Hello,

We run spray trials for fruit growers. We need a tracked orchard air-blast sprayer for dwarf and half-standard trees, steered from outside the spray cloud. Trial stations and growers should take 50 a year. It is a middle-priced machine: cost matters, but a trial lost to a breakdown costs more.

It must pass through alleys and gates, so keep it within 1.8 m long, 1.2 m wide and 1.2 m high, and under 600 kg empty for our trailer. It carries 300 kg of spray liquid at 1 m/s on grass or bare soil, turns within the headland, and climbs 10 degrees with a full tank. We want 140 mm of clear ground between the tracks.

The liquid side works at 25 bar and delivers at least 15 L/min, with the spray carrying 5 m to each side. For the trials we must be able to cut the air to a tenth at unchanged fan speed. That has to work by hand, act alike on both sides, and come back to the same setting next day.

We are far from a socket, so it should work for four hours without charging from the mains. Our workshop chargers and spares are 48 V; please keep to that.

People will stand near it. No finger may reach the fan blades (ISO 13857), and there must be a stop button on the machine. One person has to reach everything in its base without a crane, even when the tank is full. It lives outdoors and is washed down daily.

The builder is a farm-machinery fabricator working in sheet and welded steel. At this volume press tools and casting dies won't pay, and anything outside their trade should be bought ready-made where possible.

Regards

**Design reasoning**

**What 300 kg of liquid does to the machine**

I work with 490 kg empty, so 790 kg full, or 7750 N.

- **Slope.** 10 degrees asks 1346 N, plus about 380 N of rolling drag at 5%. At the track's 137.5 mm pitch radius that is 119 N m per sprocket.
- **Skid turn.** The tracks bear over 863 mm at 850 mm gauge. Torque per sprocket is μ × 7750 × 0.863 × 0.1375 / (4 × 0.85), plus 27 N m of drag. That gives about 215 N m on soil (μ 0.7) and 270 N m on turf (μ 0.9). Turning, not climbing, sizes the drive.
- **Liquid.** Twelve nozzles of 1.5 L/min give 18 L/min, so a tank lasts 17 minutes.

**Choices that set the layout**

| Question | Option | Result |
|---|---|---|
| Fan drive | Shaft from the engine | Must pass a 726 mm long tank, and ties fan speed to pump speed: out |
| | Electric motor inside the fan's cone | Free speed, only cables to lead: chosen |
| Cutting the air | Fan speed alone | Breaks "unchanged fan speed": out |
| | Two sliding half shutters on a 600 mm inlet | 600 + 2 × 300 = 1200 mm when open, the whole permitted width: out |
| | Iris | 750 mm housing, symmetrical: chosen |
| Reaching the base | Side doors | The tracks stand in front of the tub: out |
| | Tipping deck | Opens the tub from above: chosen |
| Lifting the deck | Gas springs | Full tank 2140 N m, empty about 970 N m; one spring can't suit both: out |
| | Two hydraulic cylinders | Chosen |

The fan is at the rear, the tank in the middle, and engine, generator and pump in front. All of them stand on the deck, so no spray hose crosses the hinge. Battery and drivers lie in the tub.

**Tracks and their drive**

Each sprocket has a 48 V, 1.5 kW brushless motor and a 40:1 worm reducer. Rated torque is 4.77 × 40 × 0.75 = 143 N m against 119; the one-minute peak is 286 against 270. Twelve pockets at 72 mm pitch move the machine 864 mm per turn, so 3400 r/min gives 1.2 m/s.

The reducer's hollow output takes a 25 mm keyed shaft. At peak, the hub's key carries 286 / 0.0125 = 22.9 kN on 3 × 62 mm, or 123 MPa, so hub and shaft are C45. The far bearing's housing floats 1.5 mm each way and is tightened last, so it finds its place on the shaft.

Box tubes of 80 × 40 mm along the inner frame plates lead the side loads of turning into two cross beams. The idler has 56 mm of travel: 36 to slacken and 20 to tighten.

**Tipping a full deck**

About 545 kg sits some 0.40 m ahead of the hinge, which gives 2140 N m. The cylinders start with a 155 mm lever, so each pushes 6.9 kN; a 20 mm bore at 255 bar gives 8.0 kN. Each pin is held at both ends; at the weaker one its M10 thread sees 3.45 kN on 58 mm², or about 60 MPa. At 30 degrees the iris is about 37 mm above the ground. A lock valve on each barrel holds the deck if a hose bursts, and a hand key works the pump without power.

The deck is 6 mm plate because engine and pump stand on its overhang beside the tub's nose.

**Air, iris and fingers**

The fan motor gives 9.5 N m at 1500 r/min, or 1.5 kW. The outlet is a 96 mm gap with 0.12 m² above the baffle. If half the power reaches the air, the jet leaves at about 22 m/s, from 750 = ½ × 1.2 × 0.12 × v³.

Twenty-four 1 mm stainless leaves close the inlet from 600 mm to a 26 mm hole. A slotted plate turns 15 degrees and swings them through 49. The handwheel works it through a bought 8:1 gearbox and a 12-tooth pinion on a sector of a 324-tooth gear: nine turns from open to shut. The gearbox's drag brake holds the setting. At the end stops the wheel slips between nylon washers, which spares the teeth.

Inlet guard slots are at most 10 mm, over 90 mm from the blades, where the standard asks 80; only the slanting gap at the cap's edge is 12 mm, over 130 mm away, where it asks 100. At the outlet a wire spiral leaves 8 mm slots, over 30 mm away, where it asks 20.

**Power for four hours**

On level ground fan and tracks draw about 1.5 / 0.85 + 0.38 / 0.6 = 2.4 kW, with assumed drive efficiencies. The generator returns 48 V × 35 A = 1.7 kW. The 4.8 kWh battery covers the missing 0.7 kW for over six hours.

The 3.3 kW diesel also turns the pump: 25 L/min at 25 bar is 1.04 kW. Useful output is then 2.7 kW, so belts, pump, generator and charge regulator together must reach 82% efficiency.

Poured in through a port in the front panel, spilt fuel would land beside a hot engine. So the fuel neck, a 200 mm pipe nipple, leads the tank's filler out through the panel. Its cap lies outside the hood, about 0.3 m from the silencer, and a rubber ring on it sheds drips ahead of the deck's front edge.

**What each family is made of**

| Pieces | Material, process | What that asks of the shape |
|---|---|---|
| Tub, deck, ribs, lugs, frame plates | S235, laser, some bent | Flat or bent parts, welded; the outer frame plates are screwed on |
| Beams, boxes, uprights | S235 box tube, sawn | Square cuts |
| Hood, trays | DC01 1.5 and 2 mm, laser and folded | Straight bends, weld gaps |
| Hatches | Aluminium sheet, folded | Light on their friction hinges |
| Track hubs, rollers, axles, shafts | C45, turned | Seats from few chuckings |
| Sprocket plate | 450 HB wear steel, laser | Flat, bolted, replaceable |
| Tank | HDPE, rotationally moulded | 10 mm wall, round edges, moulded-in inserts |
| Cone, bell mouth, iris cover | DC01; the cover aluminium; spun | Round shells |
| Spray ring, bosses, posts | Stainless 316, rolled or turned | Welded, resists spray liquid |
| Iris base; plate and sector; leaves | Aluminium; zinc-plated S235; stainless 304; laser | Profiles need no press tool |
| Fan hub; blades | Aluminium, turned; laser | Welded, then balanced |

The tank needs a rotational mould, and the spun shells need formers. Inside, the tank holds about 320 L.

Bought: tracks, gearmotors, cylinders, battery, electronics except the control board, engine set, valves, nozzles and fan motor.

**Cables and hoses**

Cables cross from tub to deck in a loop at the hinge. Peak draw is 215 A, behind a 225 A fuse and a contactor. The stop button opens the circuits of the contactor's coil and the fuel solenoid. Three self-sealing couplings and the control box's plugs come undone through the hatches before the hood is lifted. The breaker's supply, the aerial's lead, the tail pipe, the fuel neck and the filler lid must come off as well.

**Building and servicing it**

1. Weld and coat the tub with its track frames; fit cylinders, battery and drivers.
2. Fit rollers, idlers, gearmotors, sprockets and outer plates, then tracks and covers.
3. Build the fan unit on its back plate and hang it on the deck's uprights.
4. Add tank, engine, generator and pump; tension the belts with jack screws.
5. Lower the hood, fit the front panel and then the fuel neck, set the deck on the tub, pin hinge and cylinders.

The front panel opens the generator's belt, oil and suction filter. The fuel neck is unscrewed first, always with the engine cold and no fuel standing in the neck, as that would run out inside the hood; a G1 plug must close the tank meanwhile; it isn't in the model yet and is to be added to the machine's supply. The pump's belt runs behind the engine, so changing it means lifting the hood.

**Check against the brief**

| Target | Verdict |
|---|---|
| 1.8 × 1.2 × 1.2 m | Met: 1.54 × 1.02 × 1.04 m |
| Under 600 kg | Not shown yet: 490 kg estimated; adding up the groups gives nearer 530, and the larger reducers and the raised deck come on top. To be added up again, then weighed |
| 300 kg of liquid | Met: the tank holds about 320 L |
| 25 bar, 15 L/min | Met on ratings: 18 L/min |
| 5 m reach | To be tested |
| 1 m/s; 10 degrees | Met: 1.2 m/s; 119 of 143 N m, or 125 at 530 kg empty |
| Turning on grass | Missed: turf asks 270 N m, above the reducer's catalogue rating; with the larger reducer, to be tested |
| 140 mm clearance | Missed: 160 mm under the beams, 81 mm under the reducers |
| Air to a tenth, repeatable | Opening met; leakage between leaves, the balance of left and right against the fan's swirl, the fan motor's load with the iris nearly shut, and finding a setting again by counted turns without a scale, to be tested |
| Four hours | To be tested |
| 48 V; stop button | Met for battery, motors and charging; a converter feeds valves, contactor coil and controls at 12 V. Stop button met |
| Fingers | Met at nominal sizes, but slots of 8, 10 and 12 mm are the standard's limits for these distances, so both guards must be gauged on every machine |
| Base opened with a full tank | Lift met: 6.9 of 8.0 kN; reach near the hinge, where the deck rises least, to be tested |
| Steered from outside the spray | Radio receiver fitted, bought as a set with its two-stick hand transmitter; the range is to be tested |
| Outdoors, washed daily | To be tested, once protection classes are set for all electrical parts that still lack one, such as motors, drivers and contactor |
| Middle price, 50 a year | Not costed; to be priced before release, with the tank's mould spread over that number |

Weak spots, all open but for the hourly filling. The changes named are not yet in the model that follows, and hold up its release:

- The low reducers are the price of driving the sprockets directly. Both must rise by at least 140 − 81 = 59 mm, plus whatever a larger reducer hangs lower, and the deck with them, as the tracks pass only 48 mm below it; the permitted height leaves 160 mm for this. Track length, motor room under the deck and stability, with a higher load on a shorter ground contact, are to be worked out.
- Peak torque exceeds the reducer's catalogue rating. At 530 kg empty, turf takes nearly all of it. The brakes hold through these gears, so stripped teeth could free the machine on a slope: a larger reducer, catalogued for the 286 N m peak, must replace it, at more weight and cost. Its flange, its hollow shaft and its room beside the tub are to be worked out together with the lift.
- The engine has little in hand, and its small fuel tank needs filling about hourly at full load. Four hours need only 2.4 − 4.8 / 4 = 1.2 kW from the generator, or 68% efficiency; the losses are to be worked out, and a larger engine fitted if the efficiency falls short of that. The hourly filling I accept, as the liquid runs out every 17 minutes.
- The liquid tank has no level gauge; one must be added.
- The generator uses the battery's one charging socket, so a workshop charger means tipping the deck and swapping plugs. A charging inlet within reach when the deck is down must be added.

design.py (build123d, millimetres) builds the pieces and their assembly, and ends with product, the parts list, where each made piece names the folder of its shop programs. Its other words: bodies: what moves as one, the first standing still; joins: how the copies of a body hold; joints: a tree, each at 0 in the pose drawn; stops: copies that meet at the end of a range; loops: pins that close a linkage; couples: gears, screws, belts and cables; rolls: how it runs on the floor; cables: drawn only; order: each copy with the way it comes from, and how far; show: about six seconds of the product at work; along: threaded on before the wire is fixed; carries: the load of its use; yearly: how many are made in a year; spec: the ratings, loads, sizes and flows of such a product; drives: what moves each axis; tools: tool points with their payload. Part 1 of 5:

FILE: design.py
"""Tracked orchard air-blast sprayer with an iris on the fan inlet.

All sizes are in the machine's own frame: x runs from the fan end to the engine end (0 at the hood's rear wall), +y is its left,
the floor is z = 0. STANCE then turns the machine so that its fan faces -y.
"""
from functools import cache
from math import acos, asin, atan2, cos, degrees, hypot, radians, sin, sqrt, tan

from build123d import *


RIGHT, LEFT = SIDES = (-1, 1)
CLEAR = {3: 3.4, 4: 4.5, 5: 5.5, 6: 6.6, 8: 9, 10: 11, 16: 17.5}  # clearance holes, by thread
CLINCH_HOLE = 8.7  # for a self-clinching nut M6
WASHER_T = {8: 1.6, 10: 2}
CUT = Mode.SUBTRACT

# ---- tub
TUB_T, TUB_BEND = 4, 5
TUB_REAR, TUB_STEP, TUB_FRONT = 65, 588, 1077
TUB_WIDE, TUB_NARROW = 332, 180  # half widths
TUB_BOTTOM, TUB_TOP = 200, 354
FLOOR_Z = TUB_BOTTOM + TUB_T
BEAM_W, BEAM_H, BEAM_WALL, BEAM_XS = 60, 40, 3, (350, 596)
BEAM_Z = TUB_BOTTOM - BEAM_H / 2
GROMMET_HOLE, GROMMET_BORE = 36, 30
REAR_GROMMETS = [(-90, 314), (90, 314)]  # y, z
SIDE_GROMMET = (684, 296)  # x, z

# ---- running gear
TRACK_Y, TRACK_W, TRACK_T, TREAD = 425, 170, 22, 4
TRACK_LINKS, TRACK_CORD = 35, 6.5  # 72 pitch on the cord line
LUG_W, LUG_H, LUG_FOOT, LUG_TIP = 30, 16, 26, 14
IDLER_R, SPROCKET_R, ROLLER_R = 109, 131, 45
IDLER = (133, IDLER_R + TRACK_T)  # x, z
SPROCKET = (996, SPROCKET_R + TRACK_T)
ROLLERS = [(325 + 162 * k, ROLLER_R + TRACK_T) for k in range(4)]
FRAME_T, FRAME_GAP, FRAME_RADII = 6, 104, (85, 105)
FRAME_IN, FRAME_OUT = TRACK_Y - FRAME_GAP / 2 - FRAME_T, TRACK_Y + FRAME_GAP / 2 + FRAME_T  # the plates' outer faces
BOX_W, BOX_END = 80, 856  # box tube along each inner plate takes the side loads of skid steering into the beams
BOX_SPANS = {"Middle box": (BEAM_XS[0] + BEAM_W / 2, BEAM_XS[1] - BEAM_W / 2), "Front box": (BEAM_XS[1] + BEAM_W / 2, BOX_END)}
GUSSET, GUSSET_Z = (210, 70), BEAM_Z + 8  # does the same from the idler to the rear beam
FRAME_PADS, PAD_D, PAD_L = [(x, BEAM_Z) for x in (410, 660, 836)], 25, FRAME_GAP - BOX_W  # the outer plate is screwed to them
SPANNER_WINDOW = (367, 120, 76, 56)  # in the outer plate, for the tension nuts
BEAM_HALF = FRAME_OUT + 2
SLACK, TENSION = 36, 20  # the idler's travel: forward to change the track, rearward to tighten it
WHEEL_W, WHEEL_BORE, GROOVE_W, GROOVE_D = 84, 40, 40, 54
WHEEL_BEARING, SHAFT_BEARING = (20, 47, 14), (25, 52, 15)  # 6204 and 6205: bore, outside, width
BEARING_PRESS, BEARING_SLIP = 0.02, 0.02  # N7 seats for the outer rings that turn; g6 and H7 for the rings that stand
AXLE_WAIST, AXLE_TAP = 25, 20
SPACER_D, SPACER_L = 27, (FRAME_GAP - WHEEL_W) / 2
DISC_T, DISC_BOLT_CIRCLE = 12, 80
IDLER_PILOT, HUB_FLANGE_D = 60, 104
YOKE_T, YOKE_H, YOKE_BACK, YOKE_BACK_T, YOKE_HALF = 6, 44, 123, 10, FRAME_GAP / 2 - 0.5  # back: its inside, from the idler's axis
ABUTMENT_X, ABUTMENT_T = 362, 10
POCKETS, POCKET_T, PACKER_T = 12, 20, 10
SPROCKET_PILOT, SHAFT_D, COLLAR_D, HUB_TAIL = 50, 25, 33, 40
KEY_W, KEY_H, KEY_L, KEY_SUNK, KEYWAY_DEEP = 8, 7, 70, 4, 3.3  # DIN 6885
END_WASHER_D, END_WASHER_T, END_TAP = 32, 3, 20
HOUSING_D, HOUSING_L, HOUSING_CIRCLE = 104, 18, 80
HOUSING_HOLE, HOUSING_WASHER = 11, (24, 8.4, 2)  # the housing floats 1.5 each way, finds its place on the shaft and is tightened last
GEAR_Y, GEAR_CENTRES, GEAR_HUB, GEAR_RATIO = 285, 63, 56, 40  # NMRV063: middle plane, worm over wheel, half the hub
GEAR_FLANGE, GEAR_RECESS, GEAR_BOLT_CIRCLE = (180, 10), (115, 6), 150  # its output flange FA
CENTRING_D, CENTRING_BORE = 100, 88  # a ring centres that flange in the inner plate
MOTOR_FACE, MOTOR_END, MOTOR_BOX = 95, 350, (151, 207)  # the terminal box: from the motor's face
SHAFT_FROM, SHAFT_TO = GEAR_Y - GEAR_HUB + 1 - TRACK_Y, FRAME_OUT + SHAFT_BEARING[2] - 1 - TRACK_Y  # from the track's middle
COLLAR_FROM, KEY_PLACES = GEAR_Y + GEAR_HUB - TRACK_Y, (GEAR_Y - TRACK_Y, -2)
COVER_Y, COVER_T, HOOP_D, HOOP_WALL, HOOP_GAP = 510, 2, 16, 1.5, 0.0003
COVER_ENDS = ((136, 129), 90, (957, 154), 116)
POSTS, POST_D, POST_L = [(282, 178), (555, 78), (845, 128)], 16, COVER_Y - FRAME_IN - FRAME_T

# ---- deck, hinge and lifting rods
DECK_T, DECK_L, DECK_HALF = 6, 1112, 480  # beside the tub's nose the plate alone carries engine and pump
DECK_Z = TUB_TOP + DECK_T
TILT = 30  # here the rams are at the end of their stroke, and the iris is 37 above the floor
HINGE, PIN_D, PIN_HOLE, HINGE_PIN_L, ROD_PIN_L = (15, 336), 12, 12.3, 20, 40  # under the deck's rear edge
RIB_T, RIB_H, RIB_Y, CROSS_RIB_X, FRONT_RIB_Y, FRONT_RIB_END = 10, 40, 313.5, 570, 150, 1060
MIDDLE_RIB_X, MIDDLE_RIB_H = 240, 28  # under the tank, in line with the front ribs
HINGE_LUG_FACE, HINGE_LUG_FOOT, HINGE_BLOCK = RIB_Y - 0.5, 56, (24, 30)  # the block ties the lug to the side wall
HINGE_R, HINGE_SILL = 15, HINGE[1] - HINGE_LUG_FOOT + HINGE_BLOCK[1]  # lug and rib leave the tub over this sill
TAIL_RIB_XS, TAIL_RIB_H, TAIL_NOTCH = (2, 300), 24, (16, 27)  # under the uprights, and its way through the tub's rear wall
ROD_FOOT, ROD_HEAD, ROD_EYE, ROD_TUBE, ROD_D = (558, 224), (350, 334), 26, 25, 14
ROD_LUG_Y, ROD_PIN_WAY = RIB_Y - ROD_PIN_L, 22  # the head's pin goes in through this hole in the tub
ROD_Y = (ROD_LUG_Y + RIB_T + RIB_Y) / 2
ROD_SHUT = hypot(ROD_HEAD[0] - ROD_FOOT[0], ROD_HEAD[1] - ROD_FOOT[1])
ROD_BORE, PISTON = 20, (24, 42)  # the piston: from the foot, when shut
LOCK_PORTS, LOCK_H = (26, 38), 30  # a lock valve on each barrel holds the raised deck, also if a hose bursts
UPRIGHT, UPRIGHT_WALL, UPRIGHT_H, UPRIGHT_Y = 40, 3, 400, 250
DECK_GROMMETS = [*[(24, y) for y, _ in REAR_GROMMETS], (880, -118), (880, 110)]  # x, y

# ---- in the tub: x, y of the middle, then length, width, height
BATTERY, BATTERY_FOOT = (330, 0, 430, 540, 118), 12
TERMINAL_Y, TERMINAL_Z, TERMINAL_L = 160, 254, 14  # on its front
SOCKET_YS, SOCKET_Z, SOCKET_L = (-99, 44), 234, 26  # for control and for charging, between the terminals
BATTERY_SCREWS = [(BATTERY[0] + a * (BATTERY[2] / 2 + 12), b * 230) for a in SIDES for b in SIDES]
RECEIVER_COVER, COVER_LIP = (800, 0, 184, 276, 110), 18
COVER_GAPS = {-1: (204, 52), 1: (124, 25)}  # for the cables: width and height, behind and in front
LIP_STUDS = [(RECEIVER_COVER[0] + a * (RECEIVER_COVER[2] / 2 + 11), b * 122) for a in SIDES for b in SIDES]
DRIVER, EAR_T, EAR, STUD_D, STUD_H = (120, 76, 48), 4, 8, 10, 11
TRACK_DRIVERS = [(800, s * 76) for s in SIDES]
ROW_X = 992  # the units in front of the receiver
FAN_DRIVER = (ROW_X, 122)
RECEIVER, CONTACTOR, FUSE_HOLDER = (800, 0, 70, 44, 24), (ROW_X, -66, 56, 48, 72), (ROW_X, -135, 76, 30, 30)
BUS_BLOCK, LIFT_DRIVER = (ROW_X, -4, 80, 44, 36), (ROW_X, 52, 80, 44, 30)
CHARGER = (700, 0, 100, 130, 36)  # hangs under the deck
LIFT_PUMP, LIFT_LINE_Y = (210, 297, 186, 50, 104), 279  # beside the battery, and the plane of its hoses
HAND_DRIVE = (283, 292)  # x, z: a key through the tub's left wall turns the pump, and opens the deck without power

# ---- tank
TANK_REAR, TANK_FRONT, TANK_HALF, TANK_H, TANK_SHOULDER, TANK_WALL = 50, 776, 458, 560, 275, 10
TANK_EDGE = 15  # the mould needs round edges
TANK_TOP = DECK_Z + TANK_H
NECK_X, NECK_D, NECK_BORE, NECK_TOP, NECK_PITCH = 773, 160, 140, 1023, 4  # under the lid
WELL_TOP, WELL_FLOOR, WELL_SLOPE, WELL_EDGE, WELL_BLEND = 975, 820, 28, 25, 6  # the moulded well under the neck, whose floor slopes into the tank
ROOF_HOLE, COLLAR_T = 172, 2  # a rubber collar seals the neck in the roof
LID_D, LID_SKIRT, LID_BOTTOM, LID_RIM, LID_TOP = 200, 184, 1011, 1016, 1038
BASKET_DEEP, BASKET_TAPER = 120, 14
OUTLET, RETURN, PORT_D = (430, 0), (488, 80), 25  # x, y in the top: the pump draws from the middle of the floor, on any slope
DIP_L, ELBOW_H, ELBOW_L, JET_D = TANK_H - TANK_WALL - 6, 22, 36, 2.5  # both dip tubes end 6 above the floor
DRAIN, DRAIN_D, DRAIN_L, DRAIN_FLANGE, DRAIN_HOLE = (115, 390), 35, 14, (52, 4), 62  # in its floor, which slopes to it when the deck is tipped
G34, G12, G34_PITCH = 26.44, 20.96, 1.814  # pipe threads G3/4 and G1/2, which share the pitch
SUCTION_TAIL, PRESSURE_TAIL, RETURN_TAIL = 20, 11, 14  # for hoses of 3/4, 3/8 and 1/2 inch
TANK_SCREWS, INSERT_D, INSERT_L, INSERT_TAP = [(x, s * 400) for x in (200, 455, 710) for s in SIDES], 20, 18, 14  # from beneath, over the tracks
TANK_SCREW_HOLE, TANK_WASHER = 13, (21, 8.4, 4)  # the tank grows in the sun

# ---- engine set: y, z of each shaft
ENGINE, GENERATOR, PUMP = (272, 448), (-18, 432), (-255, 450)
FRONT_BELT_X, REAR_BELT_X, PULLEY_W, PULLEY_BORE = 1014, 806, 16, 20
PULLEYS, PULLEY_RIM = {"Engine pulley": 150, "Generator pulley": 100, "Pump pulley": 150, "Small pulley": 63}, 2  # datum diameters
BELT_W, BELT_H, BELT_FOOT = 9.7, 8, 4.4  # section SPZ
ENGINE_FEET = [(x, ENGINE[0] + b * 78) for x in (850, 930) for b in SIDES]
GENERATOR_FEET = [(x, GENERATOR[0] + b * 48) for x in (860, 950) for b in SIDES]
PUMP_FEET = [(872 + a * 37.5, PUMP[0] - 10 + b * 34) for a in SIDES for b in SIDES]  # four M8 on 68 x 75
FOOT_T, BELT_SLACK, BELT_TAKE_UP = 12, 15, 19  # the engine stands; pump and generator slide toward it and away from it
JACKS = [(872, PUMP[0] + 42), (993, GENERATOR[0] + 69)]  # x, y: where a jack screw pushes each
JACK_H, JACK_GAP, JACK_L = 16, 23, 60
SUCTION_FILTER, FILTER_TAIL_X, FILTER_TAIL = (1030, -200, 60, 64), 1000, 56  # x, y, width, height: behind the service panel
SUCTION = (902, -395, 395)  # the pump's hose tail
EXHAUST, EXHAUST_Y, EXHAUST_HOLE, TAIL_PIPE_L = (876, 610), ENGINE[0] + 176, 50, 60  # x, z: through the left wall
SHIELD_X, SHIELD_FROM, SHIELD_ZS = 810, 150, (538, 740)  # between the tank and the engine's cylinder and silencer

# ---- hood
SKIN, SKIN_BEND, SEAM = 1.5, 1.5, 0.65
HOOD_HALF, HOOD_MID, HOOD_FRONT, HOOD_CORNER, HOOD_LEDGE = 480, 275, 1071, 1021, 547
ROOF_Z, BEVEL = 1003, 45
EAVES_Z, EAVES_Y, MITRE = ROOF_Z - BEVEL, HOOD_HALF - BEVEL, BEVEL * tan(radians(22.5))
EAVES_END = HOOD_CORNER + (HOOD_FRONT - HOOD_CORNER) * BEVEL / (HOOD_HALF - HOOD_MID)
BROW = [(864, ROOF_Z), (971, 1018), (1012, 1040), (1140, 988), (HOOD_FRONT, 935)]  # x, z
SCOOP_XS, SCOOP_DEEP = (419, 730), 68
HATCH_XS, HATCH_SILL, HATCH_Y, HATCH_GAP = (111, 366), 628, 326, 1.5
HATCH_X = sum(HATCH_XS) / 2
HANDLE, HANDLE_Z, HANDLE_SCREWS, HANDLE_TAP = (92, 25, 8), 704, 60, 11
BUTT_L, BUTT_LEAF, BUTT_T, KNUCKLE, BUTT_STUDS = 150, 28, 2, 8, (110, 18)  # the hatch's friction hinge
VENT, VENT_PITCH, VENT_FIRST, VENT_ROWS, VENT_STAGGER = (63, 20), (82.5, 35), (525, 387), (6, 5, 6, 5, 6), 52  # no hand passes to the belts
FOOT_PAD = (43, 30, 3)
HOOD_SCREWS = [(x, s * y) for x, y in ((23, 380), (1048, 420), (800, HOOD_HALF - SKIN - FOOT_PAD[1] / 2)) for s in SIDES]
STOP_BUTTON, AERIAL, FUEL_PORT = (-120, 895), (120, 895), (154, 769)  # y, z in the front
FUEL_SLOT, FUEL_SOCKET, FUEL_WAY = (52, 40), (964, -118, 240), (0.8, 0, 0.6)  # the neck's slot in the panel; the fuel tank's socket, from the engine's shaft, and the way it points
FUEL_NECK_L, FUEL_NECK_IN, FUEL_NECK_BORE, FUEL_RING = 186, 14, 27, (68, 166, 4)  # the neck, from the socket's mouth; its drip ring: diameter, from the mouth, thickness
G1, G1_PITCH = 33.25, 2.309  # pipe thread G1
AIR_SLOT, AIR_PITCH, FRONT_VENT_Z = (63, 8), (82.5, 18), 610  # the engine's cooling air; no finger passes
PANEL, PANEL_Z, PANEL_LAP = (810, 182), 453, 24  # its lower part, for belts, oil and suction filter
PANEL_HEAD = (270, 864)  # half width and top of its upper part, for air cleaner, rocker cover and starter
PANEL_SCREWS = [(0, PANEL_Z - (PANEL[1] - PANEL_LAP) / 2), *[(a * (PANEL[0] - PANEL_LAP) / 2, PANEL_Z + b * (PANEL[1] - PANEL_LAP) / 2) for a in SIDES for b in SIDES],
                *[(a * (PANEL_HEAD[0] - PANEL_LAP / 2), z) for z, row in ((FRONT_VENT_Z, SIDES), (PANEL_HEAD[1] - PANEL_LAP / 2, (-1, 0, 1))) for a in row]]
TRAY_T, TRAY_XS, TRAY_FOOT, TRAY_KNEE, TRAY_SLOPE = 2, (84, 393), 615, 765, 240
TRAY_STUDS = [(x, z) for x in (97, 380) for z in (645, 725)]
BOARD, BOARD_AT, BOARD_Z = (130, 90, 1.6), (-45, 125), 8  # on the tray: along, up the slope; and above it
CONTROL_BOX, BOX_WALL, BOX_LID_H, BOX_SEAL = (*BOARD_AT, 160, 120, 46), 4, 8, (2, 1.5, 2)  # seal: width, depth of its groove, height
LID_SCREWS = [(a * (CONTROL_BOX[2] / 2 - 5), b * (CONTROL_BOX[3] / 2 - 5)) for a in SIDES for b in SIDES]
BOX_SOCKETS = {plug: 21 * (k - 2.5) for k, plug in enumerate(("chassis", "relief", "control", "sensors", "engine", "stop"))}  # M12, along its upper wall
BOX_PORT_Z, SOCKET_FLANGE, SOCKET_THREAD, PLUG_L = 32, 4, 8, 42
BOARD_HOLES = [(x, s * 40) for x in (-60, 0, 60) for s in SIDES]
PLUGS = {"supply": (52, -20), "chassis": (-54, -16), "stop": (42, 33), "engine": (20, 33), "sensors": (-12, 33), "control": (-28, 33), "relief": (-44, 33)}  # on the board
CONVERTER, BREAKER = (92, 86, 64, 56, 46), (92, 156, 64, 36, 62)
VALVE_ROWS, VALVE_Z, VALVE_BODY, VALVE_HALF, VALVE_TAIL, LINK_T = (106, 170), 22, 56, 16, 14, 20
UNION_THREAD, UNION_L = 10, 24  # the hoses unscrew from the block through the hatch, and stay on the tank when the hood is lifted

# ---- fan unit: radii, angles from the right side upward, and distances behind the hood's rear wall
FAN_Z = 578
PLATE_R, PLATE_LOW_R, PLATE_T, PLATE_EAR, PLATE_NOTCH, PLATE_HOLE = 368, 304, 4, -45, -48, 130
FAN_STUDS, FAN_STUD_L = [(a * UPRIGHT_Y, b * 145) for a in SIDES for b in SIDES], 16
DUCT_R, DUCT_T, FLANGE_R, FLANGE_T, FLANGE_AT, DUCT_END = 280, 2, 305, 3, 100, 281
SPIRAL_WIRE, SPIRAL_PITCH, SPIRAL_FROM, SPIRAL_TURNS, FLANGE_BORE = 2.5, 10.5, 102, 17, 544  # an open wire guard keeps fingers in the outlet from the blades
VANES, VANE_T, VANE_W, VANE_FROM = 11, 2, 20, 100  # guide vanes carry it
BAFFLE_R, BAFFLE_SPAN = 298, 114
STRUT_R, STRUT_D, STRUT_ANGLES, STRUT_L = 286, 18, (90, -60, -120), FLANGE_AT - PLATE_T
RING_R, RING_AT, RING_D, RING_WALL, RING_FROM = 262, 58, 14, 1.5, -48
NOZZLE_ANGLES = [a for k in range(6) for a in (-19 + 18 * k, 199 - 18 * k)]
BOSS_D, BOSS_L, BOSS_FOOT, BOSS_BORE, FEED_ANGLE = 18, 13, (12.5, 3), 7, 118  # the foot is coped to the tube
G14, G14_PITCH, G14_DRILL, G14_LENGTH, G14_DEEP = 13.16, 1.337, 11.8, 8, 10.1  # pipe thread G1/4
RING_POST_ANGLES, RING_POST_D, RING_POST_L, RING_POST_TAP = (-41, 100, 221), 14, RING_AT - PLATE_T - RING_D / 2, 16
SPUN_T, CONE_AT, CONE_CIRCLE = 2, 168, 386  # the cone's inside, where the motor's face lies
FAN_PILOT, FAN_BOLT_CIRCLE, FAN_SHAFT = 95, 115, 24  # B14 face of an IEC 90 motor
CONE_LINE = [(FAN_PILOT / 2 + 0.25, 0), (84, 0, 8), (104, 105, 70), (165, CONE_AT - PLATE_T, 14), (205, CONE_AT - PLATE_T)]
CONE_VENTS, CONE_VENT_D, CONE_VENT_AT = 6, 20, 30  # the fan blows through them over the motor's fins
FAN_HUB_D, FAN_HUB_AT, FAN_HUB_L, FAN_HUB_RECESS = 136, 180, 64, (40, 10)
BLADES, BLADE_FIRST, BLADE_PITCH, BLADE_T, BLADE_R, BLADE_ROOT, BLADE_CHORD = 4, 15, 26, 6, 273, 110, 330
INLET_R, IRIS_R, IRIS_BACK_AT, IRIS_BACK_T = 300, 375, 306, 3
BELL_LINE = [(DUCT_R - DUCT_T, 0), (DUCT_R + 6, 0, 5), (INLET_R + 1, IRIS_BACK_AT - DUCT_END - SPUN_T, 6), (INLET_R + 12, IRIS_BACK_AT - DUCT_END - SPUN_T)]
IRIS_FACE = 376
IRIS_COVER_LINE = [(INLET_R, 0), (321, 0, 8), (IRIS_R - SPUN_T, 20, 5), (IRIS_R - SPUN_T, IRIS_FACE - SPUN_T - IRIS_BACK_AT)]
IRIS_CLEAT, IRIS_CLEAT_ANGLES, IRIS_SCREW_AT = (20, 26, 5), (45, 135, 225, 315), 325
IRIS_BASE_AT, IRIS_BASE_T, IRIS_BASE_R = 341, 6, 371  # from here to the handwheel
IRIS_PLATE_T, IRIS_PLATE_RADII = 3, (302, 355)
IRIS_PLATE_AT = IRIS_BASE_AT - 0.2 - IRIS_PLATE_T
PILLAR_R, PILLAR_D, PILLAR_NECK, PILLAR_ANGLES = 360, 18, 9.2, [24.5 + 60 * k for k in range(6)]
PILLAR_L, PILLAR_STEP, PILLAR_TAP, PILLAR_STUD_L = IRIS_BASE_AT - IRIS_BACK_AT - IRIS_BACK_T, IRIS_PLATE_T + 0.8, 12, 12
LEAVES, LEAF_T, LEAF_AT, LEAF_SWING = 24, 1, IRIS_BASE_AT + IRIS_BASE_T + 0.1, 49
LEAF_RADII, LEAF_TIP, LEAF_SHOULDER, LEAF_BELLY = (301, 371), 63, 18, 336.5
LEAF_KINK_AT, LEAF_KINK = 44, 3  # each leaf rises from this line, so that it lies over the next ones
PIVOT_R, DRIVE_PIN_R, DRIVE_PIN_ANGLE = 361, 347, 5.5
LEAF_PIN_D, LEAF_PIN_HOLE, BASE_SLOT, RIVET_D, RIVET_HEAD = 5, 5.25, 6, 3, (5, 0.8)
PIVOT_L, DRIVE_PIN_L, CLIP_GROOVE = 8.8, 9, (4, 6.5, 0.75)  # groove: diameter, from the leaf, width
SECTOR_TEETH, PINION_TEETH, MODULE, SECTOR_T, SECTOR_SPAN, SECTOR_INNER = 324, 12, 2, 4, (-2, 16), 304  # span: its first and last tooth
PINION_R, BEVEL_RATIO, BEVEL_BOX, HANDWHEEL_AT = MODULE * (SECTOR_TEETH + PINION_TEETH) / 2, 8, (46, 24), 324
BACKLASH = 0.4
HANDLE_TURNS, HANDLE_SET = 9, 0.75  # from open to shut, and as drawn: an opening of 550
PLATE_TURN = 360 / BEVEL_RATIO * PINION_TEETH / SECTOR_TEETH  # degrees of the plate for a turn of the handwheel
SPINDLE_D, SPINDLE_END_D, SPINDLE_STEPS, SPINDLE_FLAT, SPINDLE_FLAT_W = 14, 10, (361, 371, 432, 454.6), 1, 6
SOCKET_D, SET_SCREW_L, HANDWHEEL_D, HANDWHEEL_HUB, HANDWHEEL_R = 18, 5, 92, 20, 449
SLIP_WASHER, WAVE_T, SPINDLE_WASHER, SPINDLE_TAP = (20, 10.5, 2), 0.5, (18, 6.4, 1.6), 13  # the wheel slips between nylon washers, so that no hand strips the teeth at the stops
HUB_ENDS = (SPINDLE_STEPS[2] + SLIP_WASHER[2], 452)
GUARD_R, GUARD_WIRE, GUARD_FIRST, GUARD_PITCH = 310, 4, 84, 13.6
GUARD_RINGS = {f"Guard ring {k + 1}": GUARD_FIRST + k * GUARD_PITCH for k in range(16)}
SPOKES, SPOKE_WIRE, SPOKE_HALF, SPOKE_FROM = 6, 5, 6.5, 60
GUARD_WASHER = (17, 6.4, 3)  # DIN 7349: it bridges the spoke's eye
CAP_T, CAP_LINE = 1.5, [(0, 0), (70.5, 0, 6), (70.5, 9)]


# ======== sketches and features that many pieces share
def at(origin, z=(0, 0, 1), x=None):
    return Location(Plane(origin=origin, x_dir=x, z_dir=z))


def polar(r, angle):
    return r * cos(radians(angle)), r * sin(radians(angle))


def swung(point, angle, about=(0, 0)):
    dx, dy = point[0] - about[0], point[1] - about[1]
    x, y = polar(hypot(dx, dy), degrees(atan2(dy, dx)) + angle)
    return about[0] + x, about[1] + y


def square_pattern(circle):
    return [polar(circle / 2, 45 + 90 * k) for k in range(4)]


def outline(points, plane=Plane.XY):
    """A closed outline; a point's third number rounds its corner."""
    with BuildSketch(plane) as sketch:
        Polygon(*[p[:2] for p in points], align=None)
        for p in points:
            if len(p) > 2:
                fillet(sketch.vertices().sort_by_distance((p[0], p[1], 0))[0], p[2])
    return sketch.sketch


def band(line, t):
    """The outline of a wall of thickness t to the right of a line with rounded corners."""
    ways = [(Vector(b[:2]) - Vector(a[:2])).normalized() for a, b in zip(line, line[1:])]
    other = []
    for p, u, v in zip(line, ways[:1] + ways, ways + ways[-1:]):
        q = Vector(p[:2]) + Vector(u.Y + v.Y, -u.X - v.X) * (t / (1 + u.dot(v)))
        other.append((q.X, q.Y, *[r + (t if u.cross(v).Z > 0 else -t) for r in p[2:]]))
    return [*line, *other[::-1]]


def loop(a, ra, b, rb):
    """The way of a belt round two wheels, anticlockwise: the straight from a to b, the arc round b, the straight back, the arc round a."""
    along, lean = degrees(atan2(b[1] - a[1], b[0] - a[0])), degrees(asin((rb - ra) / hypot(b[0] - a[0], b[1] - a[1])))
    on = lambda c, r, angle: Vector(c) + Vector(polar(r, along + angle))
    return Wire([Edge.make_line(on(a, ra, -90 - lean), on(b, rb, -90 - lean)), Edge.make_three_point_arc(on(b, rb, -90 - lean), on(b, rb, 0), on(b, rb, 90 + lean)),
                 Edge.make_line(on(b, rb, 90 + lean), on(a, ra, 90 + lean)), Edge.make_three_point_arc(on(a, ra, 90 + lean), on(a, ra, 180), on(a, ra, -90 - lean))])


def block(xs, ys, zs, mode=Mode.ADD, r=0, along="z"):
    """A box between limits; r rounds the edges that run along one axis."""
    (x0, x1), (y0, y1), (z0, z1) = map(sorted, (xs, ys, zs))
    box = Solid.make_box(x1 - x0, y1 - y0, z1 - z0, Plane((x0, y0, z0)))
    edges = box.edges() if along == "all" else box.edges().filter_by({"x": Axis.X, "y": Axis.Y, "z": Axis.Z}.get(along, Axis.Z))
    add(box.fillet(r, edges) if r else box, mode=mode)


def rod(d, start, end, mode=Mode.ADD, r=0):
    """A cylinder from start to end; r rounds its edges."""
    way = Vector(end) - Vector(start)
    round_bar = Solid.make_cylinder(d / 2, way.length, Plane(start, z_dir=way))
    add(round_bar.fillet(r, round_bar.edges().filter_by(GeomType.CIRCLE)) if r else round_bar, mode=mode)


def holes(d, places, depth, plane=Plane.XY):
    """Holes from a plane, along its normal."""
    add([Solid.make_cylinder(d / 2, depth, Plane(plane.from_local_coords(p), z_dir=plane.z_dir)) for p in places], mode=CUT)


def turned(profile, mode=Mode.ADD):
    """A profile of (radius, z) points, revolved about Z."""
    revolve(outline(profile, Plane.XZ), Axis.Z, mode=mode)


def blind(d, depth, start, way):
    """A tapped or drilled blind hole with the drill's point."""
    add(at(start, way) * Solid.revolve(outline([(0, 0), (d / 2, 0), (d / 2, depth), (0, depth + 0.3 * d)], Plane.XZ).face(), 360, Axis.Z), mode=CUT)


def side_plane(y):
    """x and z as a side view shows them, at y; it extrudes toward -y."""
    return Plane((0, y, 0), (1, 0, 0), (0, -1, 0))


def end_plane(x):
    """y and z as seen from the engine end, at x; it extrudes toward +x."""
    return Plane((x, 0, 0), (0, 1, 0), (1, 0, 0))


def folded(facets, out, t=SKIN, r=SKIN_BEND, seam=0, square=()):
    """Sheet metal behind its outer facets, each bent with inside radius r from the first facet that it shares an edge with.

    out: the outward side of the first facet. Free edges stand back by seam, for the weld, unless they lie in a plane of square: (axis, value).
    """
    facets = [[Vector(p) for p in f] for f in facets]
    key = lambda p: (round(p.X, 2), round(p.Y, 2), round(p.Z, 2))
    sides = lambda f: list(zip(f, f[1:] + f[:1]))
    normal = lambda f: sum((a.cross(b) for a, b in sides(f)), Vector()).normalized()
    owner, bent = {}, []
    for i, f in enumerate(facets):
        if normal(f).dot(Vector(out)) < 0 if i == 0 else any((key(a), key(b)) in owner for a, b in sides(f)):
            f.reverse()
        shared = sorted((edge for edge in [(key(b), key(a)) for a, b in sides(f)] if edge in owner), key=owner.get)
        bent += [edge[::way] for edge in shared[:1] for way in SIDES]
        owner.update({(key(a), key(b)): i for a, b in sides(f)})
    solids, lips = [], {}
    for f in facets:
        n, lines = normal(f), []
        for a, b in sides(f):
            u, edge = (b - a).normalized(), (key(a), key(b))
            back = 0 if any(abs(tuple(a)[k] - v) + abs(tuple(b)[k] - v) < 0.01 for k, v in square) else seam
            if edge in bent:
                m = normal(facets[owner[edge[::-1]]])
                back = (r + t if n.cross(m).dot(u) > 0 else r) * tan(radians(n.get_angle(m) / 2))
            lines.append((a, u, n.cross(u), back, edge))
        corners = []
        for (_, u, p, e, _), (a, v, q, g, _) in zip(lines[-1:] + lines, lines):
            straight = abs(u.dot(q)) < 1e-6
            corners.append([a + p * e, a + q * g] if straight else [a + p * e + u * ((g - e * p.dot(q)) / u.dot(q))] * 2)
        lips.update({line[4]: (c[1], d[0], n) for line, c, d in zip(lines, corners, corners[1:] + corners[:1])})
        points = [p for c in corners for p in (c if (c[0] - c[1]).length > 1e-6 else c[:1])]
        solids.append(Solid.extrude(Face(Wire.make_polygon(points)), n * -t))
    for edge in (e for e in bent if owner[e] < owner[e[::-1]]):
        (a, b, n), (c, d, m) = lips[edge], lips[edge[::-1]]
        u = (b - a).normalized()
        relief = [t * (sum(end in e for e in bent) > 2) for end in edge]
        p, q = a + u * (max(0, (d - a).dot(u)) + relief[0]), b + u * (min(0, (c - b).dot(u)) - relief[1])
        centre = p - n * (r + t) if n.cross(m).dot(u) > 0 else p + n * r
        solids.append(Solid.revolve(Face(Wire.make_polygon([p, q, q - n * t, p - n * t])), n.get_angle(m), Axis(centre, n.cross(m))))
    return solids[0].fuse(*solids[1:], tol=1e-5).clean()


def strip(line, place):
    """The facets of a strip along a line; place(point, side) gives each point on the edges -1 and 1."""
    return [[place(a, -1), place(b, -1), place(b, 1), place(a, 1)] for a, b in zip(line, line[1:])]


def involute_teeth(teeth, first, last):
    """The outline of teeth first to last of a 20 degree gear, anticlockwise; tooth 0 stands on +x."""
    pitch = MODULE * teeth / 2
    base, root, tip = pitch * cos(radians(20)), pitch - 1.25 * MODULE, pitch + MODULE
    inv = lambda r: degrees(tan(acos(min(base / r, 1))) - acos(min(base / r, 1)))
    half = lambda r: 90 / teeth - degrees(BACKLASH / 4 / pitch) + inv(pitch) - inv(r)
    radii = [root, tip] if teeth > 150 else [root, base, *(pitch + f * MODULE for f in (-0.15, 0.2, 0.6)), tip]
    return [polar(r, 360 * k / teeth + way * half(r)) for k in range(first, last + 1) for way in (-1, 1) for r in radii[::-way]]


def keyway(bore, start, length):
    """A hub's keyway on +x, for a DIN 6885 key."""
    block((0, bore / 2 + KEYWAY_DEEP), (-KEY_W / 2, KEY_W / 2), (start, start + length), CUT)


def ears(x, y, length, *_):
    """The two studs under a cased unit."""
    return [(x + a * (length / 2 + EAR), y) for a in SIDES]


# ======== standard parts
@cache
def make_screw(kind, d, length):
    head, high = {"ISO4762": {4: (7, 4), 5: (8.5, 5), 6: (10, 6), 8: (13, 8), 10: (16, 10)}, "ISO4017": {6: (10, 4), 8: (13, 5.3), 10: (16, 6.4), 16: (24, 10)},
                  "ISO7380": {3: (5.7, 1.65), 4: (7.6, 2.2), 5: (9.5, 2.75), 6: (10.5, 3.3)}}[kind][d]
    with BuildPart() as screw:
        with BuildSketch():
            RegularPolygon(head / 2, 6, major_radius=False) if kind == "ISO4017" else Circle(head / 2)
        extrude(amount=high)
        if kind == "ISO7380":
            chamfer(screw.edges().sort_by(Axis.Z)[-1], 0.7 * high)
        if kind != "ISO4017":
            with BuildSketch(Plane.XY.offset(high)):
                RegularPolygon(d * (0.39 if kind == "ISO4762" else 0.3), 6, major_radius=False)
            extrude(amount=-high / 2, mode=CUT)
        rod(d, (0, 0, 0), (0, 0, -length))
    return screw.part


@cache
def make_nut(d, lock=False):
    flats, high, collar = {4: (7, 3.2, 5), 5: (8, 4.7, 6.2), 8: (13, 6.8, 9.2), 10: (16, 8.4, 11.4), 16: (24, 14.8, 0)}[d]
    with BuildPart() as nut:
        with BuildSketch():
            RegularPolygon(flats / 2, 6, major_radius=False)
        extrude(amount=high)
        if lock:
            rod(0.92 * flats, (0, 0, high), (0, 0, collar))
        holes(d, [(0, 0)], 20)
    return nut.part


@cache
def make_sleeve(outside, bore, length):
    """Washers, spacers and standoffs."""
    with BuildPart() as sleeve:
        rod(outside, (0, 0, 0), (0, 0, length))
        holes(bore, [(0, 0)], length)
    return sleeve.part


def make_bearing_ring(size, outer):
    bore, outside, width = size
    seat, race, edge = (outside / 2, bore / 2 + 4.6, -0.6) if outer else (bore / 2, bore / 2 + 4.3, 0.6)
    with BuildPart() as ring:
        turned([(race, 0), (seat + edge, 0), (seat, abs(edge)), (seat, width - abs(edge)), (seat + edge, width), (race, width)])
    return ring.part


@cache
def make_pin(d, start, end):
    """Studs and set screws."""
    with BuildPart() as pin:
        rod(d, (0, 0, start), (0, 0, end))
    return pin.part


def make_washer(d):
    return make_sleeve(2 * d, round(1.05 * d, 1), WASHER_T[d])


def make_weld_stud():
    with BuildPart() as stud:
        turned([(0, 0), (4.5, 0), (4.5, 1), (4, 1), (4, FAN_STUD_L), (0, FAN_STUD_L)])
    return stud.part


def make_clinch_nut():
    with BuildPart() as nut:
        turned([(3, -0.9), (CLINCH_HOLE / 2, -0.9), (CLINCH_HOLE / 2, 0), (5.5, 0), (5.5, 4), (3, 4)])
    return nut.part


def make_leaf_clip():
    with BuildPart() as clip:
        with BuildSketch():
            Circle(4.65)
            Circle(CLIP_GROOVE[0] / 2, mode=CUT)
            Polygon((0, -1.6), (5, -1.9), (5, 1.9), (0, 1.6), align=None, mode=CUT)
        extrude(amount=0.7)
    return clip.part


def make_key():
    with BuildPart() as key:
        with BuildSketch(Plane.YZ.offset(SHAFT_D / 2 - KEY_SUNK)):
            SlotOverall(KEY_L, KEY_W, rotation=90)
        extrude(amount=KEY_H)
    return key.part


def make_shoulder_screw(length, head):
    with BuildPart() as screw:
        turned([(0, head), (9, head), (9, 0), (PIN_D / 2, 0), (PIN_D / 2, -length), (5, -length), (5, -length - 10), (0, -length - 10)])
        with BuildSketch(Plane.XY.offset(head)):
            RegularPolygon(3, 6, major_radius=False)
        extrude(amount=-4, mode=CUT)
    return screw.part


def rubber_ring(bore, hole, lip, wall, lip_t=2):
    """Its groove takes the edge of a hole in a wall."""
    with BuildPart() as ring:
        turned([(bore / 2, -lip_t), (lip / 2, -lip_t), (lip / 2, 0), (hole / 2, 0), (hole / 2, wall), (lip / 2, wall), (lip / 2, wall + lip_t), (bore / 2, wall + lip_t)])
    return ring.part


def make_grommet(plate):
    return rubber_ring(GROMMET_BORE, GROMMET_HOLE, GROMMET_HOLE + 3, plate)


def make_gland():
    with BuildPart() as gland:
        with BuildSketch():
            RegularPolygon(7.5, 6, major_radius=False)
        extrude(amount=3.5)
        turned([(0, -8), (6, -8), (6, 5.5), (8.35, 5.5), (8.35, 16), (6, 22), (0, 22)])
        rod(6, (0, 0, -8), (0, 0, 22), CUT)
    return gland.part


# ======== tub
def floor_studs():
    """The M5 studs of the units that stand on the tub's floor."""
    drivers = [(*place, *DRIVER) for place in (*TRACK_DRIVERS, FAN_DRIVER)]
    return [p for unit in (*drivers, RECEIVER, CONTACTOR, FUSE_HOLDER, BUS_BLOCK, LIFT_DRIVER, LIFT_PUMP) for p in ears(*unit)]


def make_tub_floor():
    wide, narrow, step = TUB_WIDE - TUB_T - 0.2, TUB_NARROW - TUB_T - 0.2, TUB_STEP - TUB_T - 0.2
    half = [(TUB_REAR, wide), (step - 4, wide), (step, wide - 4), (step, narrow + 6), (step + 6, narrow), (TUB_FRONT, narrow)]
    floor = [(x, y, TUB_BOTTOM) for x, y in half] + [(x, -y, TUB_BOTTOM) for x, y in half[::-1]]
    wall = lambda x, y, top: [(x, -y, TUB_BOTTOM), (x, y, TUB_BOTTOM), (x, y, top), (x, -y, top)]
    with BuildPart() as tub:
        add(folded([floor, wall(TUB_REAR, wide, TUB_TOP), wall(TUB_FRONT, narrow, TUB_TOP)], (0, 0, -1), TUB_T, TUB_BEND))
        under = Plane.XY.offset(TUB_BOTTOM)
        holes(CLEAR[8], BATTERY_SCREWS, TUB_T, under)
        holes(5, floor_studs() + LIP_STUDS, TUB_T, under)
        holes(12, [(TUB_REAR + 35, 0), (TUB_FRONT - 25, -100)], TUB_T, under)  # drains
        holes(GROMMET_HOLE, REAR_GROMMETS, TUB_T, end_plane(TUB_REAR))
        with BuildSketch(end_plane(TUB_REAR)):
            with Locations(*[(s * UPRIGHT_Y, TUB_TOP) for s in SIDES]):
                RectangleRounded(TAIL_NOTCH[0], 2 * TAIL_NOTCH[1], 3)
            with Locations(*[(s * TUB_WIDE, TUB_TOP) for s in SIDES]):
                Rectangle(2 * (TUB_WIDE - HINGE_LUG_FACE + RIB_T + 0.3), 2 * (TUB_TOP - HINGE_SILL))
        extrude(amount=TUB_T, mode=CUT)
    return tub.part


@cache
def tub_side():
    plan, (x, z) = [(TUB_REAR, TUB_WIDE), (TUB_STEP, TUB_WIDE), (TUB_STEP, TUB_NARROW), (TUB_FRONT, TUB_NARROW)], HINGE
    ear = [(TUB_REAR, HINGE_SILL), (TUB_REAR, TUB_TOP), (x - HINGE_R, z + HINGE_R, 13), (x - HINGE_R, z - HINGE_R, 13)]
    with BuildPart() as wall:
        add(folded(strip(plan, lambda p, s: (*p, TUB_TOP if s > 0 else TUB_BOTTOM)), (0, 1, 0), TUB_T, TUB_BEND))
        extrude(outline(ear, side_plane(TUB_WIDE)), TUB_T)
        holes(PIN_HOLE, [HINGE], TUB_T, side_plane(TUB_WIDE))
        holes(ROD_PIN_WAY, [ROD_HEAD], TUB_T, side_plane(TUB_WIDE))
        holes(GROMMET_HOLE, [SIDE_GROMMET], TUB_T, side_plane(TUB_NARROW))
    return wall.part


def make_left_tub_side():
    with BuildPart() as wall:
        add(tub_side())
        holes(12, [HAND_DRIVE], TUB_T, side_plane(TUB_WIDE))
    return wall.part


def make_right_tub_side():
    with BuildPart() as wall:
        add(tub_side())
        mirror(about=Plane.XZ, mode=Mode.REPLACE)
    return wall.part


def box_tube(width, length):
    with BuildPart() as tube:
        with BuildSketch():
            RectangleRounded(width, BEAM_H, 2 * BEAM_WALL)
            RectangleRounded(width - 2 * BEAM_WALL, BEAM_H - 2 * BEAM_WALL, BEAM_WALL, mode=CUT)
        extrude(amount=length / 2, both=True)
    return tube.part


def make_cross_beam():
    return box_tube(BEAM_W, 2 * BEAM_HALF)


def lug(reach, hole, radius=16):
    """A lug whose foot lies reach below its hole."""
    with BuildPart() as piece:
        extrude(outline([(-radius - 6, -reach), (radius + 6, -reach), (radius, radius, radius - 2), (-radius, radius, radius - 2)]), RIB_T)
        holes(hole, [(0, 0)], RIB_T)
    return piece.part


def make_hinge_lug():
    """Its origin is the hinge; its foot hooks behind the tub's rear wall."""
    wall, sill = TUB_REAR + TUB_T - HINGE[0], HINGE_SILL - HINGE[1]
    front = wall + HINGE_BLOCK[0]
    with BuildPart() as piece:
        extrude(outline([(-HINGE_R, -HINGE_R, 13), (wall - TUB_T - 2, sill), (wall, sill), (wall, -HINGE_LUG_FOOT), (front, -HINGE_LUG_FOOT), (front, HINGE_R, 13), (-HINGE_R, HINGE_R, 13)]), RIB_T)
        holes(10, [(0, 0)], RIB_T)
    return piece.part


def make_hinge_block():
    with BuildPart() as piece:
        Box(HINGE_BLOCK[0], TUB_WIDE - TUB_T - HINGE_LUG_FACE, HINGE_BLOCK[1], align=(Align.MIN, Align.CENTER, Align.MIN))
    return piece.part


def make_rod_lug():
    return lug(ROD_FOOT[1] - FLOOR_Z, PIN_HOLE)


def make_tapped_rod_lug():
    return lug(ROD_FOOT[1] - FLOOR_Z, 10)


# ======== track frames
def frame_plate(*windows):
    """What the inner and the outer plate share."""
    with BuildSketch() as plate:
        add(Face(loop(IDLER, FRAME_RADII[0], SPROCKET, FRAME_RADII[1])))
        with Locations((IDLER[0] + (SLACK - TENSION) / 2, IDLER[1])):
            SlotCenterToCenter(SLACK + TENSION, CLEAR[10], mode=CUT)
        with Locations(*ROLLERS):
            Circle(CLEAR[10] / 2, mode=CUT)
        with Locations(*[(x, BEAM_Z + 0.3) for x in BEAM_XS]):  # the beams lie on the sills
            RectangleRounded(BEAM_W + 0.6, BEAM_H + 0.6, 5, mode=CUT)
        for x, z, length, height in windows:
            with Locations((x, z)):
                SlotOverall(length, height, mode=CUT)
    return plate.sketch


def make_inner_plate():
    with BuildPart() as plate:
        extrude(frame_plate(), FRAME_T)
        holes(CENTRING_D + 0.2, [SPROCKET], FRAME_T)
        holes(CLEAR[10], square_pattern(GEAR_BOLT_CIRCLE), FRAME_T, Plane(SPROCKET))
        holes(CLEAR[8], POSTS, FRAME_T)
    return plate.part


def make_outer_plate():
    with BuildPart() as plate:
        extrude(frame_plate(SPANNER_WINDOW), FRAME_T)
        holes(45, [SPROCKET], FRAME_T)
        holes(8, square_pattern(HOUSING_CIRCLE), FRAME_T, Plane(SPROCKET))
        holes(CLEAR[10], FRAME_PADS, FRAME_T)
        holes(POST_D + 0.8, POSTS, FRAME_T)
    return plate.part


def make_frame_box(name):
    start, end = BOX_SPANS[name]
    return box_tube(BOX_W, end - start)


def make_frame_gusset():
    """Its origin is the corner between inner plate and beam."""
    length, width = GUSSET
    with BuildPart() as gusset:
        extrude(outline([(8, 0), (length, 0), (length, 12), (12, width), (0, width), (0, 8)]), FRAME_T)
    return gusset.part


def make_frame_pad():
    return make_sleeve(PAD_D, 10, PAD_L)


def make_centring_ring():
    """z = 0 lies on the inner plate, and the spigot goes into it."""
    bore, spigot, r, deep, long = CENTRING_BORE / 2, CENTRING_D / 2, GEAR_RECESS[0] / 2 - 0.02, GEAR_RECESS[1] - 0.2, FRAME_T - 0.5
    with BuildPart() as ring:
        turned([(bore, -deep), (r - 0.8, -deep), (r, 0.8 - deep), (r, 0), (spigot, 0), (spigot, long - 0.8), (spigot - 0.8, long), (bore, long)])
    return ring.part


def make_abutment():
    top = BEAM_Z - BEAM_H / 2 - IDLER[1]
    with BuildPart() as plate:
        extrude(outline([(-FRAME_GAP / 2, -26), (32, -26, 10), (32, top), (-FRAME_GAP / 2, top)]), ABUTMENT_T)
        holes(CLEAR[16], [(0, 0)], ABUTMENT_T)
    return plate.part


def wheel_bore():
    """Half of the bore of a roller or idler hub, from the middle outward."""
    seat, end = (WHEEL_BEARING[1] - BEARING_PRESS) / 2, WHEEL_W / 2
    return [(WHEEL_BORE / 2, end - WHEEL_BEARING[2]), (seat, end - WHEEL_BEARING[2]), (seat, end - 0.8), (seat + 0.8, end)]


def both_ends(half):
    """A closed profile from its upper half."""
    return half + [(r, -z) for r, z in half[::-1]]


def make_roller():
    with BuildPart() as roller:
        turned(both_ends([*wheel_bore(), (ROLLER_R - 2, WHEEL_W / 2), (ROLLER_R, WHEEL_W / 2 - 2), (ROLLER_R, GROOVE_W / 2), (GROOVE_D / 2, GROOVE_W / 2)]))
    return roller.part


def make_idler_hub():
    with BuildPart() as hub:
        turned(both_ends([*wheel_bore(), (IDLER_PILOT / 2 - 1, WHEEL_W / 2), (IDLER_PILOT / 2, WHEEL_W / 2 - 1), (IDLER_PILOT / 2, GROOVE_W / 2), (HUB_FLANGE_D / 2, GROOVE_W / 2)]))
        holes(CLEAR[8], square_pattern(DISC_BOLT_CIRCLE), GROOVE_W, Plane.XY.offset(-GROOVE_W / 2))
    return hub.part


def rim_disc(radius, pilot, bolt):
    with BuildPart() as disc:
        with BuildSketch():
            Circle(radius)
            Circle(pilot / 2 + 0.25, mode=CUT)
            with PolarLocations((radius + HUB_FLANGE_D / 2 - 10) / 2, 6):
                Circle((radius - HUB_FLANGE_D / 2 - 20) / 2, mode=CUT)
        extrude(amount=DISC_T)
        holes(CLEAR[bolt], square_pattern(DISC_BOLT_CIRCLE), DISC_T)
    return disc.part


def make_idler_disc():
    return rim_disc(IDLER_R, IDLER_PILOT, 8)


def make_sprocket_disc():
    return rim_disc(SPROCKET_R, SPROCKET_PILOT, 10)


def make_wheel_axle():
    seat, shoulder, end = (WHEEL_BEARING[0] - BEARING_SLIP) / 2, WHEEL_W / 2 - WHEEL_BEARING[2], FRAME_GAP / 2
    with BuildPart() as axle:
        turned(both_ends([(0, end), (seat - 1, end), (seat, end - 1), (seat, shoulder), (AXLE_WAIST / 2, shoulder)]))
        for way in SIDES:
            blind(10, AXLE_TAP, (0, 0, way * end), (0, 0, -way))
    return axle.part


def make_axle_spacer():
    return make_sleeve(SPACER_D, WHEEL_BEARING[0] + 0.2, SPACER_L)


def make_yoke_arm():
    """Its fork takes the spacer on the idler's axle."""
    with BuildPart() as arm:
        with BuildSketch():
            with Locations((YOKE_BACK, 0)):
                Rectangle(YOKE_BACK + 12, YOKE_H, align=(Align.MAX, Align.CENTER))
            with Locations((-20, 0)):
                SlotCenterToCenter(40, SPACER_D + 0.2, mode=CUT)
        extrude(amount=YOKE_T)
    return arm.part


def make_yoke_back():
    with BuildPart() as back:
        Box(YOKE_H, 2 * YOKE_HALF, YOKE_BACK_T, align=(Align.CENTER, Align.CENTER, Align.MIN))
        holes(CLEAR[16], [(0, 0)], YOKE_BACK_T)
    return back.part


def make_sprocket_hub():
    pilot, flange, nose = SPROCKET_PILOT / 2, -GROOVE_W / 2, FRAME_OUT - TRACK_Y
    with BuildPart() as hub:
        turned([(SHAFT_D / 2, 0.6 - HUB_TAIL), (SHAFT_D / 2 + 0.6, -HUB_TAIL), (pilot - 1, -HUB_TAIL), (pilot, 1 - HUB_TAIL), (pilot, flange), (HUB_FLANGE_D / 2, flange), (HUB_FLANGE_D / 2, flange + PACKER_T), (pilot, flange + PACKER_T),
                (pilot, HUB_TAIL - 6), (pilot - 1, HUB_TAIL - 5), (SHAFT_D / 2, HUB_TAIL - 5)])
        keyway(SHAFT_D, -HUB_TAIL, nose + HUB_TAIL)
        holes(CLEAR[10], square_pattern(DISC_BOLT_CIRCLE), PACKER_T, Plane.XY.offset(flange))
    return hub.part


def make_shaft_spacer():
    return make_sleeve(COLLAR_D, SHAFT_D + 0.2, FRAME_OUT - TRACK_Y - HUB_TAIL + 5)


def make_sprocket_plate():
    with BuildPart() as plate:
        with BuildSketch():
            Circle(SPROCKET_R)
            Circle(SPROCKET_PILOT / 2 + 0.25, mode=CUT)
            pocket = outline([(SPROCKET_R - LUG_H - 2, -LUG_TIP / 2 - 2, 4), (SPROCKET_R, -LUG_FOOT / 2 - 4), (SPROCKET_R, LUG_FOOT / 2 + 4), (SPROCKET_R - LUG_H - 2, LUG_TIP / 2 + 2, 4)])
            with PolarLocations(0, POCKETS):
                add(pocket, mode=CUT)
            with PolarLocations(80, 8):
                Circle(19, mode=CUT)
        extrude(amount=POCKET_T)
        holes(CLEAR[10], square_pattern(DISC_BOLT_CIRCLE), POCKET_T)
    return plate.part


def make_sprocket_packer():
    with BuildPart() as packer:
        rod(HUB_FLANGE_D + 4, (0, 0, 0), (0, 0, PACKER_T))
        holes(SPROCKET_PILOT + 0.5, [(0, 0)], PACKER_T)
        holes(CLEAR[10], square_pattern(DISC_BOLT_CIRCLE), PACKER_T)
    return packer.part

def make_sprocket_shaft():
    r = SHAFT_D / 2 - 0.01
    with BuildPart() as shaft:
        turned([(0, SHAFT_FROM), (r - 1, SHAFT_FROM), (r, SHAFT_FROM + 1), (r, COLLAR_FROM), (COLLAR_D / 2, COLLAR_FROM), (COLLAR_D / 2, -HUB_TAIL), (r, -HUB_TAIL), (r, SHAFT_TO - 1), (r - 1, SHAFT_TO), (0, SHAFT_TO)])
        with BuildSketch(Plane.YZ.offset(SHAFT_D / 2 - KEY_SUNK)):
            with Locations(*[(0, z) for z in KEY_PLACES]):
                SlotOverall(KEY_L, KEY_W, rotation=90)
        extrude(amount=KEY_H, mode=CUT)
        blind(8, END_TAP, (0, 0, SHAFT_FROM), (0, 0, 1))
        blind(8, END_TAP, (0, 0, SHAFT_TO), (0, 0, -1))
    return shaft.part


def make_bearing_housing():
    seat, deep, r = (SHAFT_BEARING[1] + BEARING_SLIP) / 2, SHAFT_BEARING[2], HOUSING_D / 2
    with BuildPart() as housing:
        turned([(seat + 0.8, 0), (r, 0), (r, HOUSING_L - 1), (r - 1, HOUSING_L), (seat - 3.5, HOUSING_L), (seat - 3.5, deep), (seat, deep), (seat, 0.8)])
        holes(HOUSING_HOLE, square_pattern(HOUSING_CIRCLE), HOUSING_L)
    return housing.part


def make_track_cover():
    with BuildPart() as cover:
        extrude(Face(loop(*COVER_ENDS)), COVER_T, dir=(0, 0, 1))
    return cover.part


def make_cover_hoop():
    way = loop(*COVER_ENDS).edges()
    seam = [way[0].trim(0.5 + HOOP_GAP, 1), *way[1:], way[0].trim(0, 0.5 - HOOP_GAP)]  # the ends meet in the middle of the lower straight
    with BuildPart() as hoop:
        with BuildSketch(Plane(seam[0] @ 0, z_dir=seam[0] % 0)):
            Circle(HOOP_D / 2)
            Circle(HOOP_D / 2 - HOOP_WALL, mode=CUT)
        sweep(path=Wire(seam))
    return hoop.part


def make_cover_post():
    with BuildPart() as post:
        turned([(0, 0), (POST_D / 2 - 1, 0), (POST_D / 2, 1), (POST_D / 2, POST_L), (0, POST_L)])
        blind(8, END_TAP, (0, 0, 0), (0, 0, 1))
    return post.part


def make_track():
    """Bought: a rubber track with inner drive lugs."""
    ring = lambda more: loop(IDLER, IDLER_R + more, SPROCKET, SPROCKET_R + more)
    cord, tread = ring(TRACK_CORD), TRACK_T - TRACK_CORD
    along = lambda link: Plane(cord @ (u := (cord.edges()[0].length / cord.length + link / TRACK_LINKS) % 1), x_dir=cord % u, z_dir=(0, 0, 1))  # y points inward
    with BuildPart() as track:
        extrude(Face(ring(TRACK_T), [ring(0)]), TRACK_W / 2, both=True)
        lug_shape = [(-LUG_FOOT / 2, TRACK_CORD - 1), (LUG_FOOT / 2, TRACK_CORD - 1), (LUG_TIP / 2, TRACK_CORD + LUG_H), (-LUG_TIP / 2, TRACK_CORD + LUG_H)]
        one_lug = extrude(outline(lug_shape), LUG_W / 2, both=True, mode=Mode.PRIVATE)
        add([along(k) * one_lug.solid() for k in range(TRACK_LINKS)])
        face = side_plane(TREAD - tread)
        cross = outline([(-2.5, -TRACK_W), (2.5, -TRACK_W), (2.5, TRACK_W), (-2.5, TRACK_W)], face)
        sipes = [outline([(-9, y - 20), (-5, y - 20), (9, y + 12), (9, y + 20), (6, y + 20)], face) for y in (-54, 0, 54)]
        groove, sipe = ([Solid.extrude(s.face(), (0, -2 * TREAD, 0)) for s in some] for some in ([cross], sipes))
        add([along(k + step) * s for k in range(TRACK_LINKS) for step, some in ((0.25, groove), (0.75, groove), (0, sipe)) for s in some], mode=CUT)
    return track.part


# ---- the gearmotor, bought: its origin lies on the output axis, z points to the track, y is up
def reducer(side):
    """Case of an NMRV063 worm reducer with its output flange; side: the way along x in which the motor lies."""
    flange, (across_flange, thick), (recess, deep) = FRAME_IN - GEAR_Y, GEAR_FLANGE, GEAR_RECESS
    with BuildPart() as case:
        block((-66, 66), (-66, 96), (-46, 46), r=8)
        for a in SIDES:
            for y in (-72, 80):
                for b in SIDES:
                    block((a * 72, a * 46), (y, y + 22), (b * 52, b * 32))
        for y in range(-44, 67, 22):
            block((-71, 71), (y, y + 5), (-38, 38))
        for b in SIDES:
            block((-side * 72, -side * 62), (-60, 90), (b * 50, b * 38))
        rod(110, (0, 0, -52), (0, 0, flange - thick))
        rod(across_flange, (0, 0, flange - thick), (0, 0, flange))
        rod(recess, (0, 0, flange - deep), (0, 0, flange), CUT)
        rod(84, (0, GEAR_CENTRES, 0), (side * MOTOR_FACE, GEAR_CENTRES, 0))
        rod(140, (side * (MOTOR_FACE - 10), GEAR_CENTRES, 0), (side * MOTOR_FACE, GEAR_CENTRES, 0))
        for d, back in ((96, 22), (106, 16)):  # the steps of the motor's bell
            rod(d, (side * (MOTOR_FACE - back), GEAR_CENTRES, 0), (side * MOTOR_FACE, GEAR_CENTRES, 0))
        ridge = [(-66, 32), (-44, 32), (-12, 3), (MOTOR_FACE - 20, 3)]
        extrude(outline([(side * x, b * z) for b in SIDES for x, z in ridge[::b]], side_plane(107)), 19, dir=(0, -1, 0))
        block((side * 26, side * 32), (90, 106), (-46, 46))
        for y in (62, 72):  # ribs on the inner cheek
            block((-44, 44), (y, y + 4), (-50, -46))
        for a in SIDES:  # the feet's holes
            holes(8.5, [(a * 59, y) for y in (-61, 91)], 6, Plane.XY.offset(-52))
            for y in (-61, 91):
                rod(8.5, (-side * 72, y, a * 43), (-side * 66, y, a * 43), CUT)
            for y in (-53, 79):  # oil plugs and the screws of the worm's cover
                rod(10, (-side * 60, y, a * 17), (-side * 70, y, a * 17))
        holes(6.8, [polar(47.5, 45 * k) for k in range(8)], 6, Plane.XY.offset(-52))
        rod(66, (0, 0, 52), (0, 0, flange), CUT)
        rod(40.2, (0, 0, -52), (0, 0, 52), CUT)
        rod(102, (0, 0, -14.2), (0, 0, 14.2), CUT)
        rod(25, (-side * 50, GEAR_CENTRES, 0), (side * MOTOR_FACE, GEAR_CENTRES, 0), CUT)
        holes(CLEAR[10], square_pattern(GEAR_BOLT_CIRCLE), thick, Plane.XY.offset(flange - thick))
    return case.part


def make_worm_wheel():
    with BuildPart() as wheel:
        turned(both_ends([(SHAFT_D / 2, GEAR_HUB - 0.6), (SHAFT_D / 2 + 0.6, GEAR_HUB), (20, GEAR_HUB), (20, 14), (50.5, 14)]))
        keyway(SHAFT_D, -GEAR_HUB, 2 * GEAR_HUB)
    return wheel.part
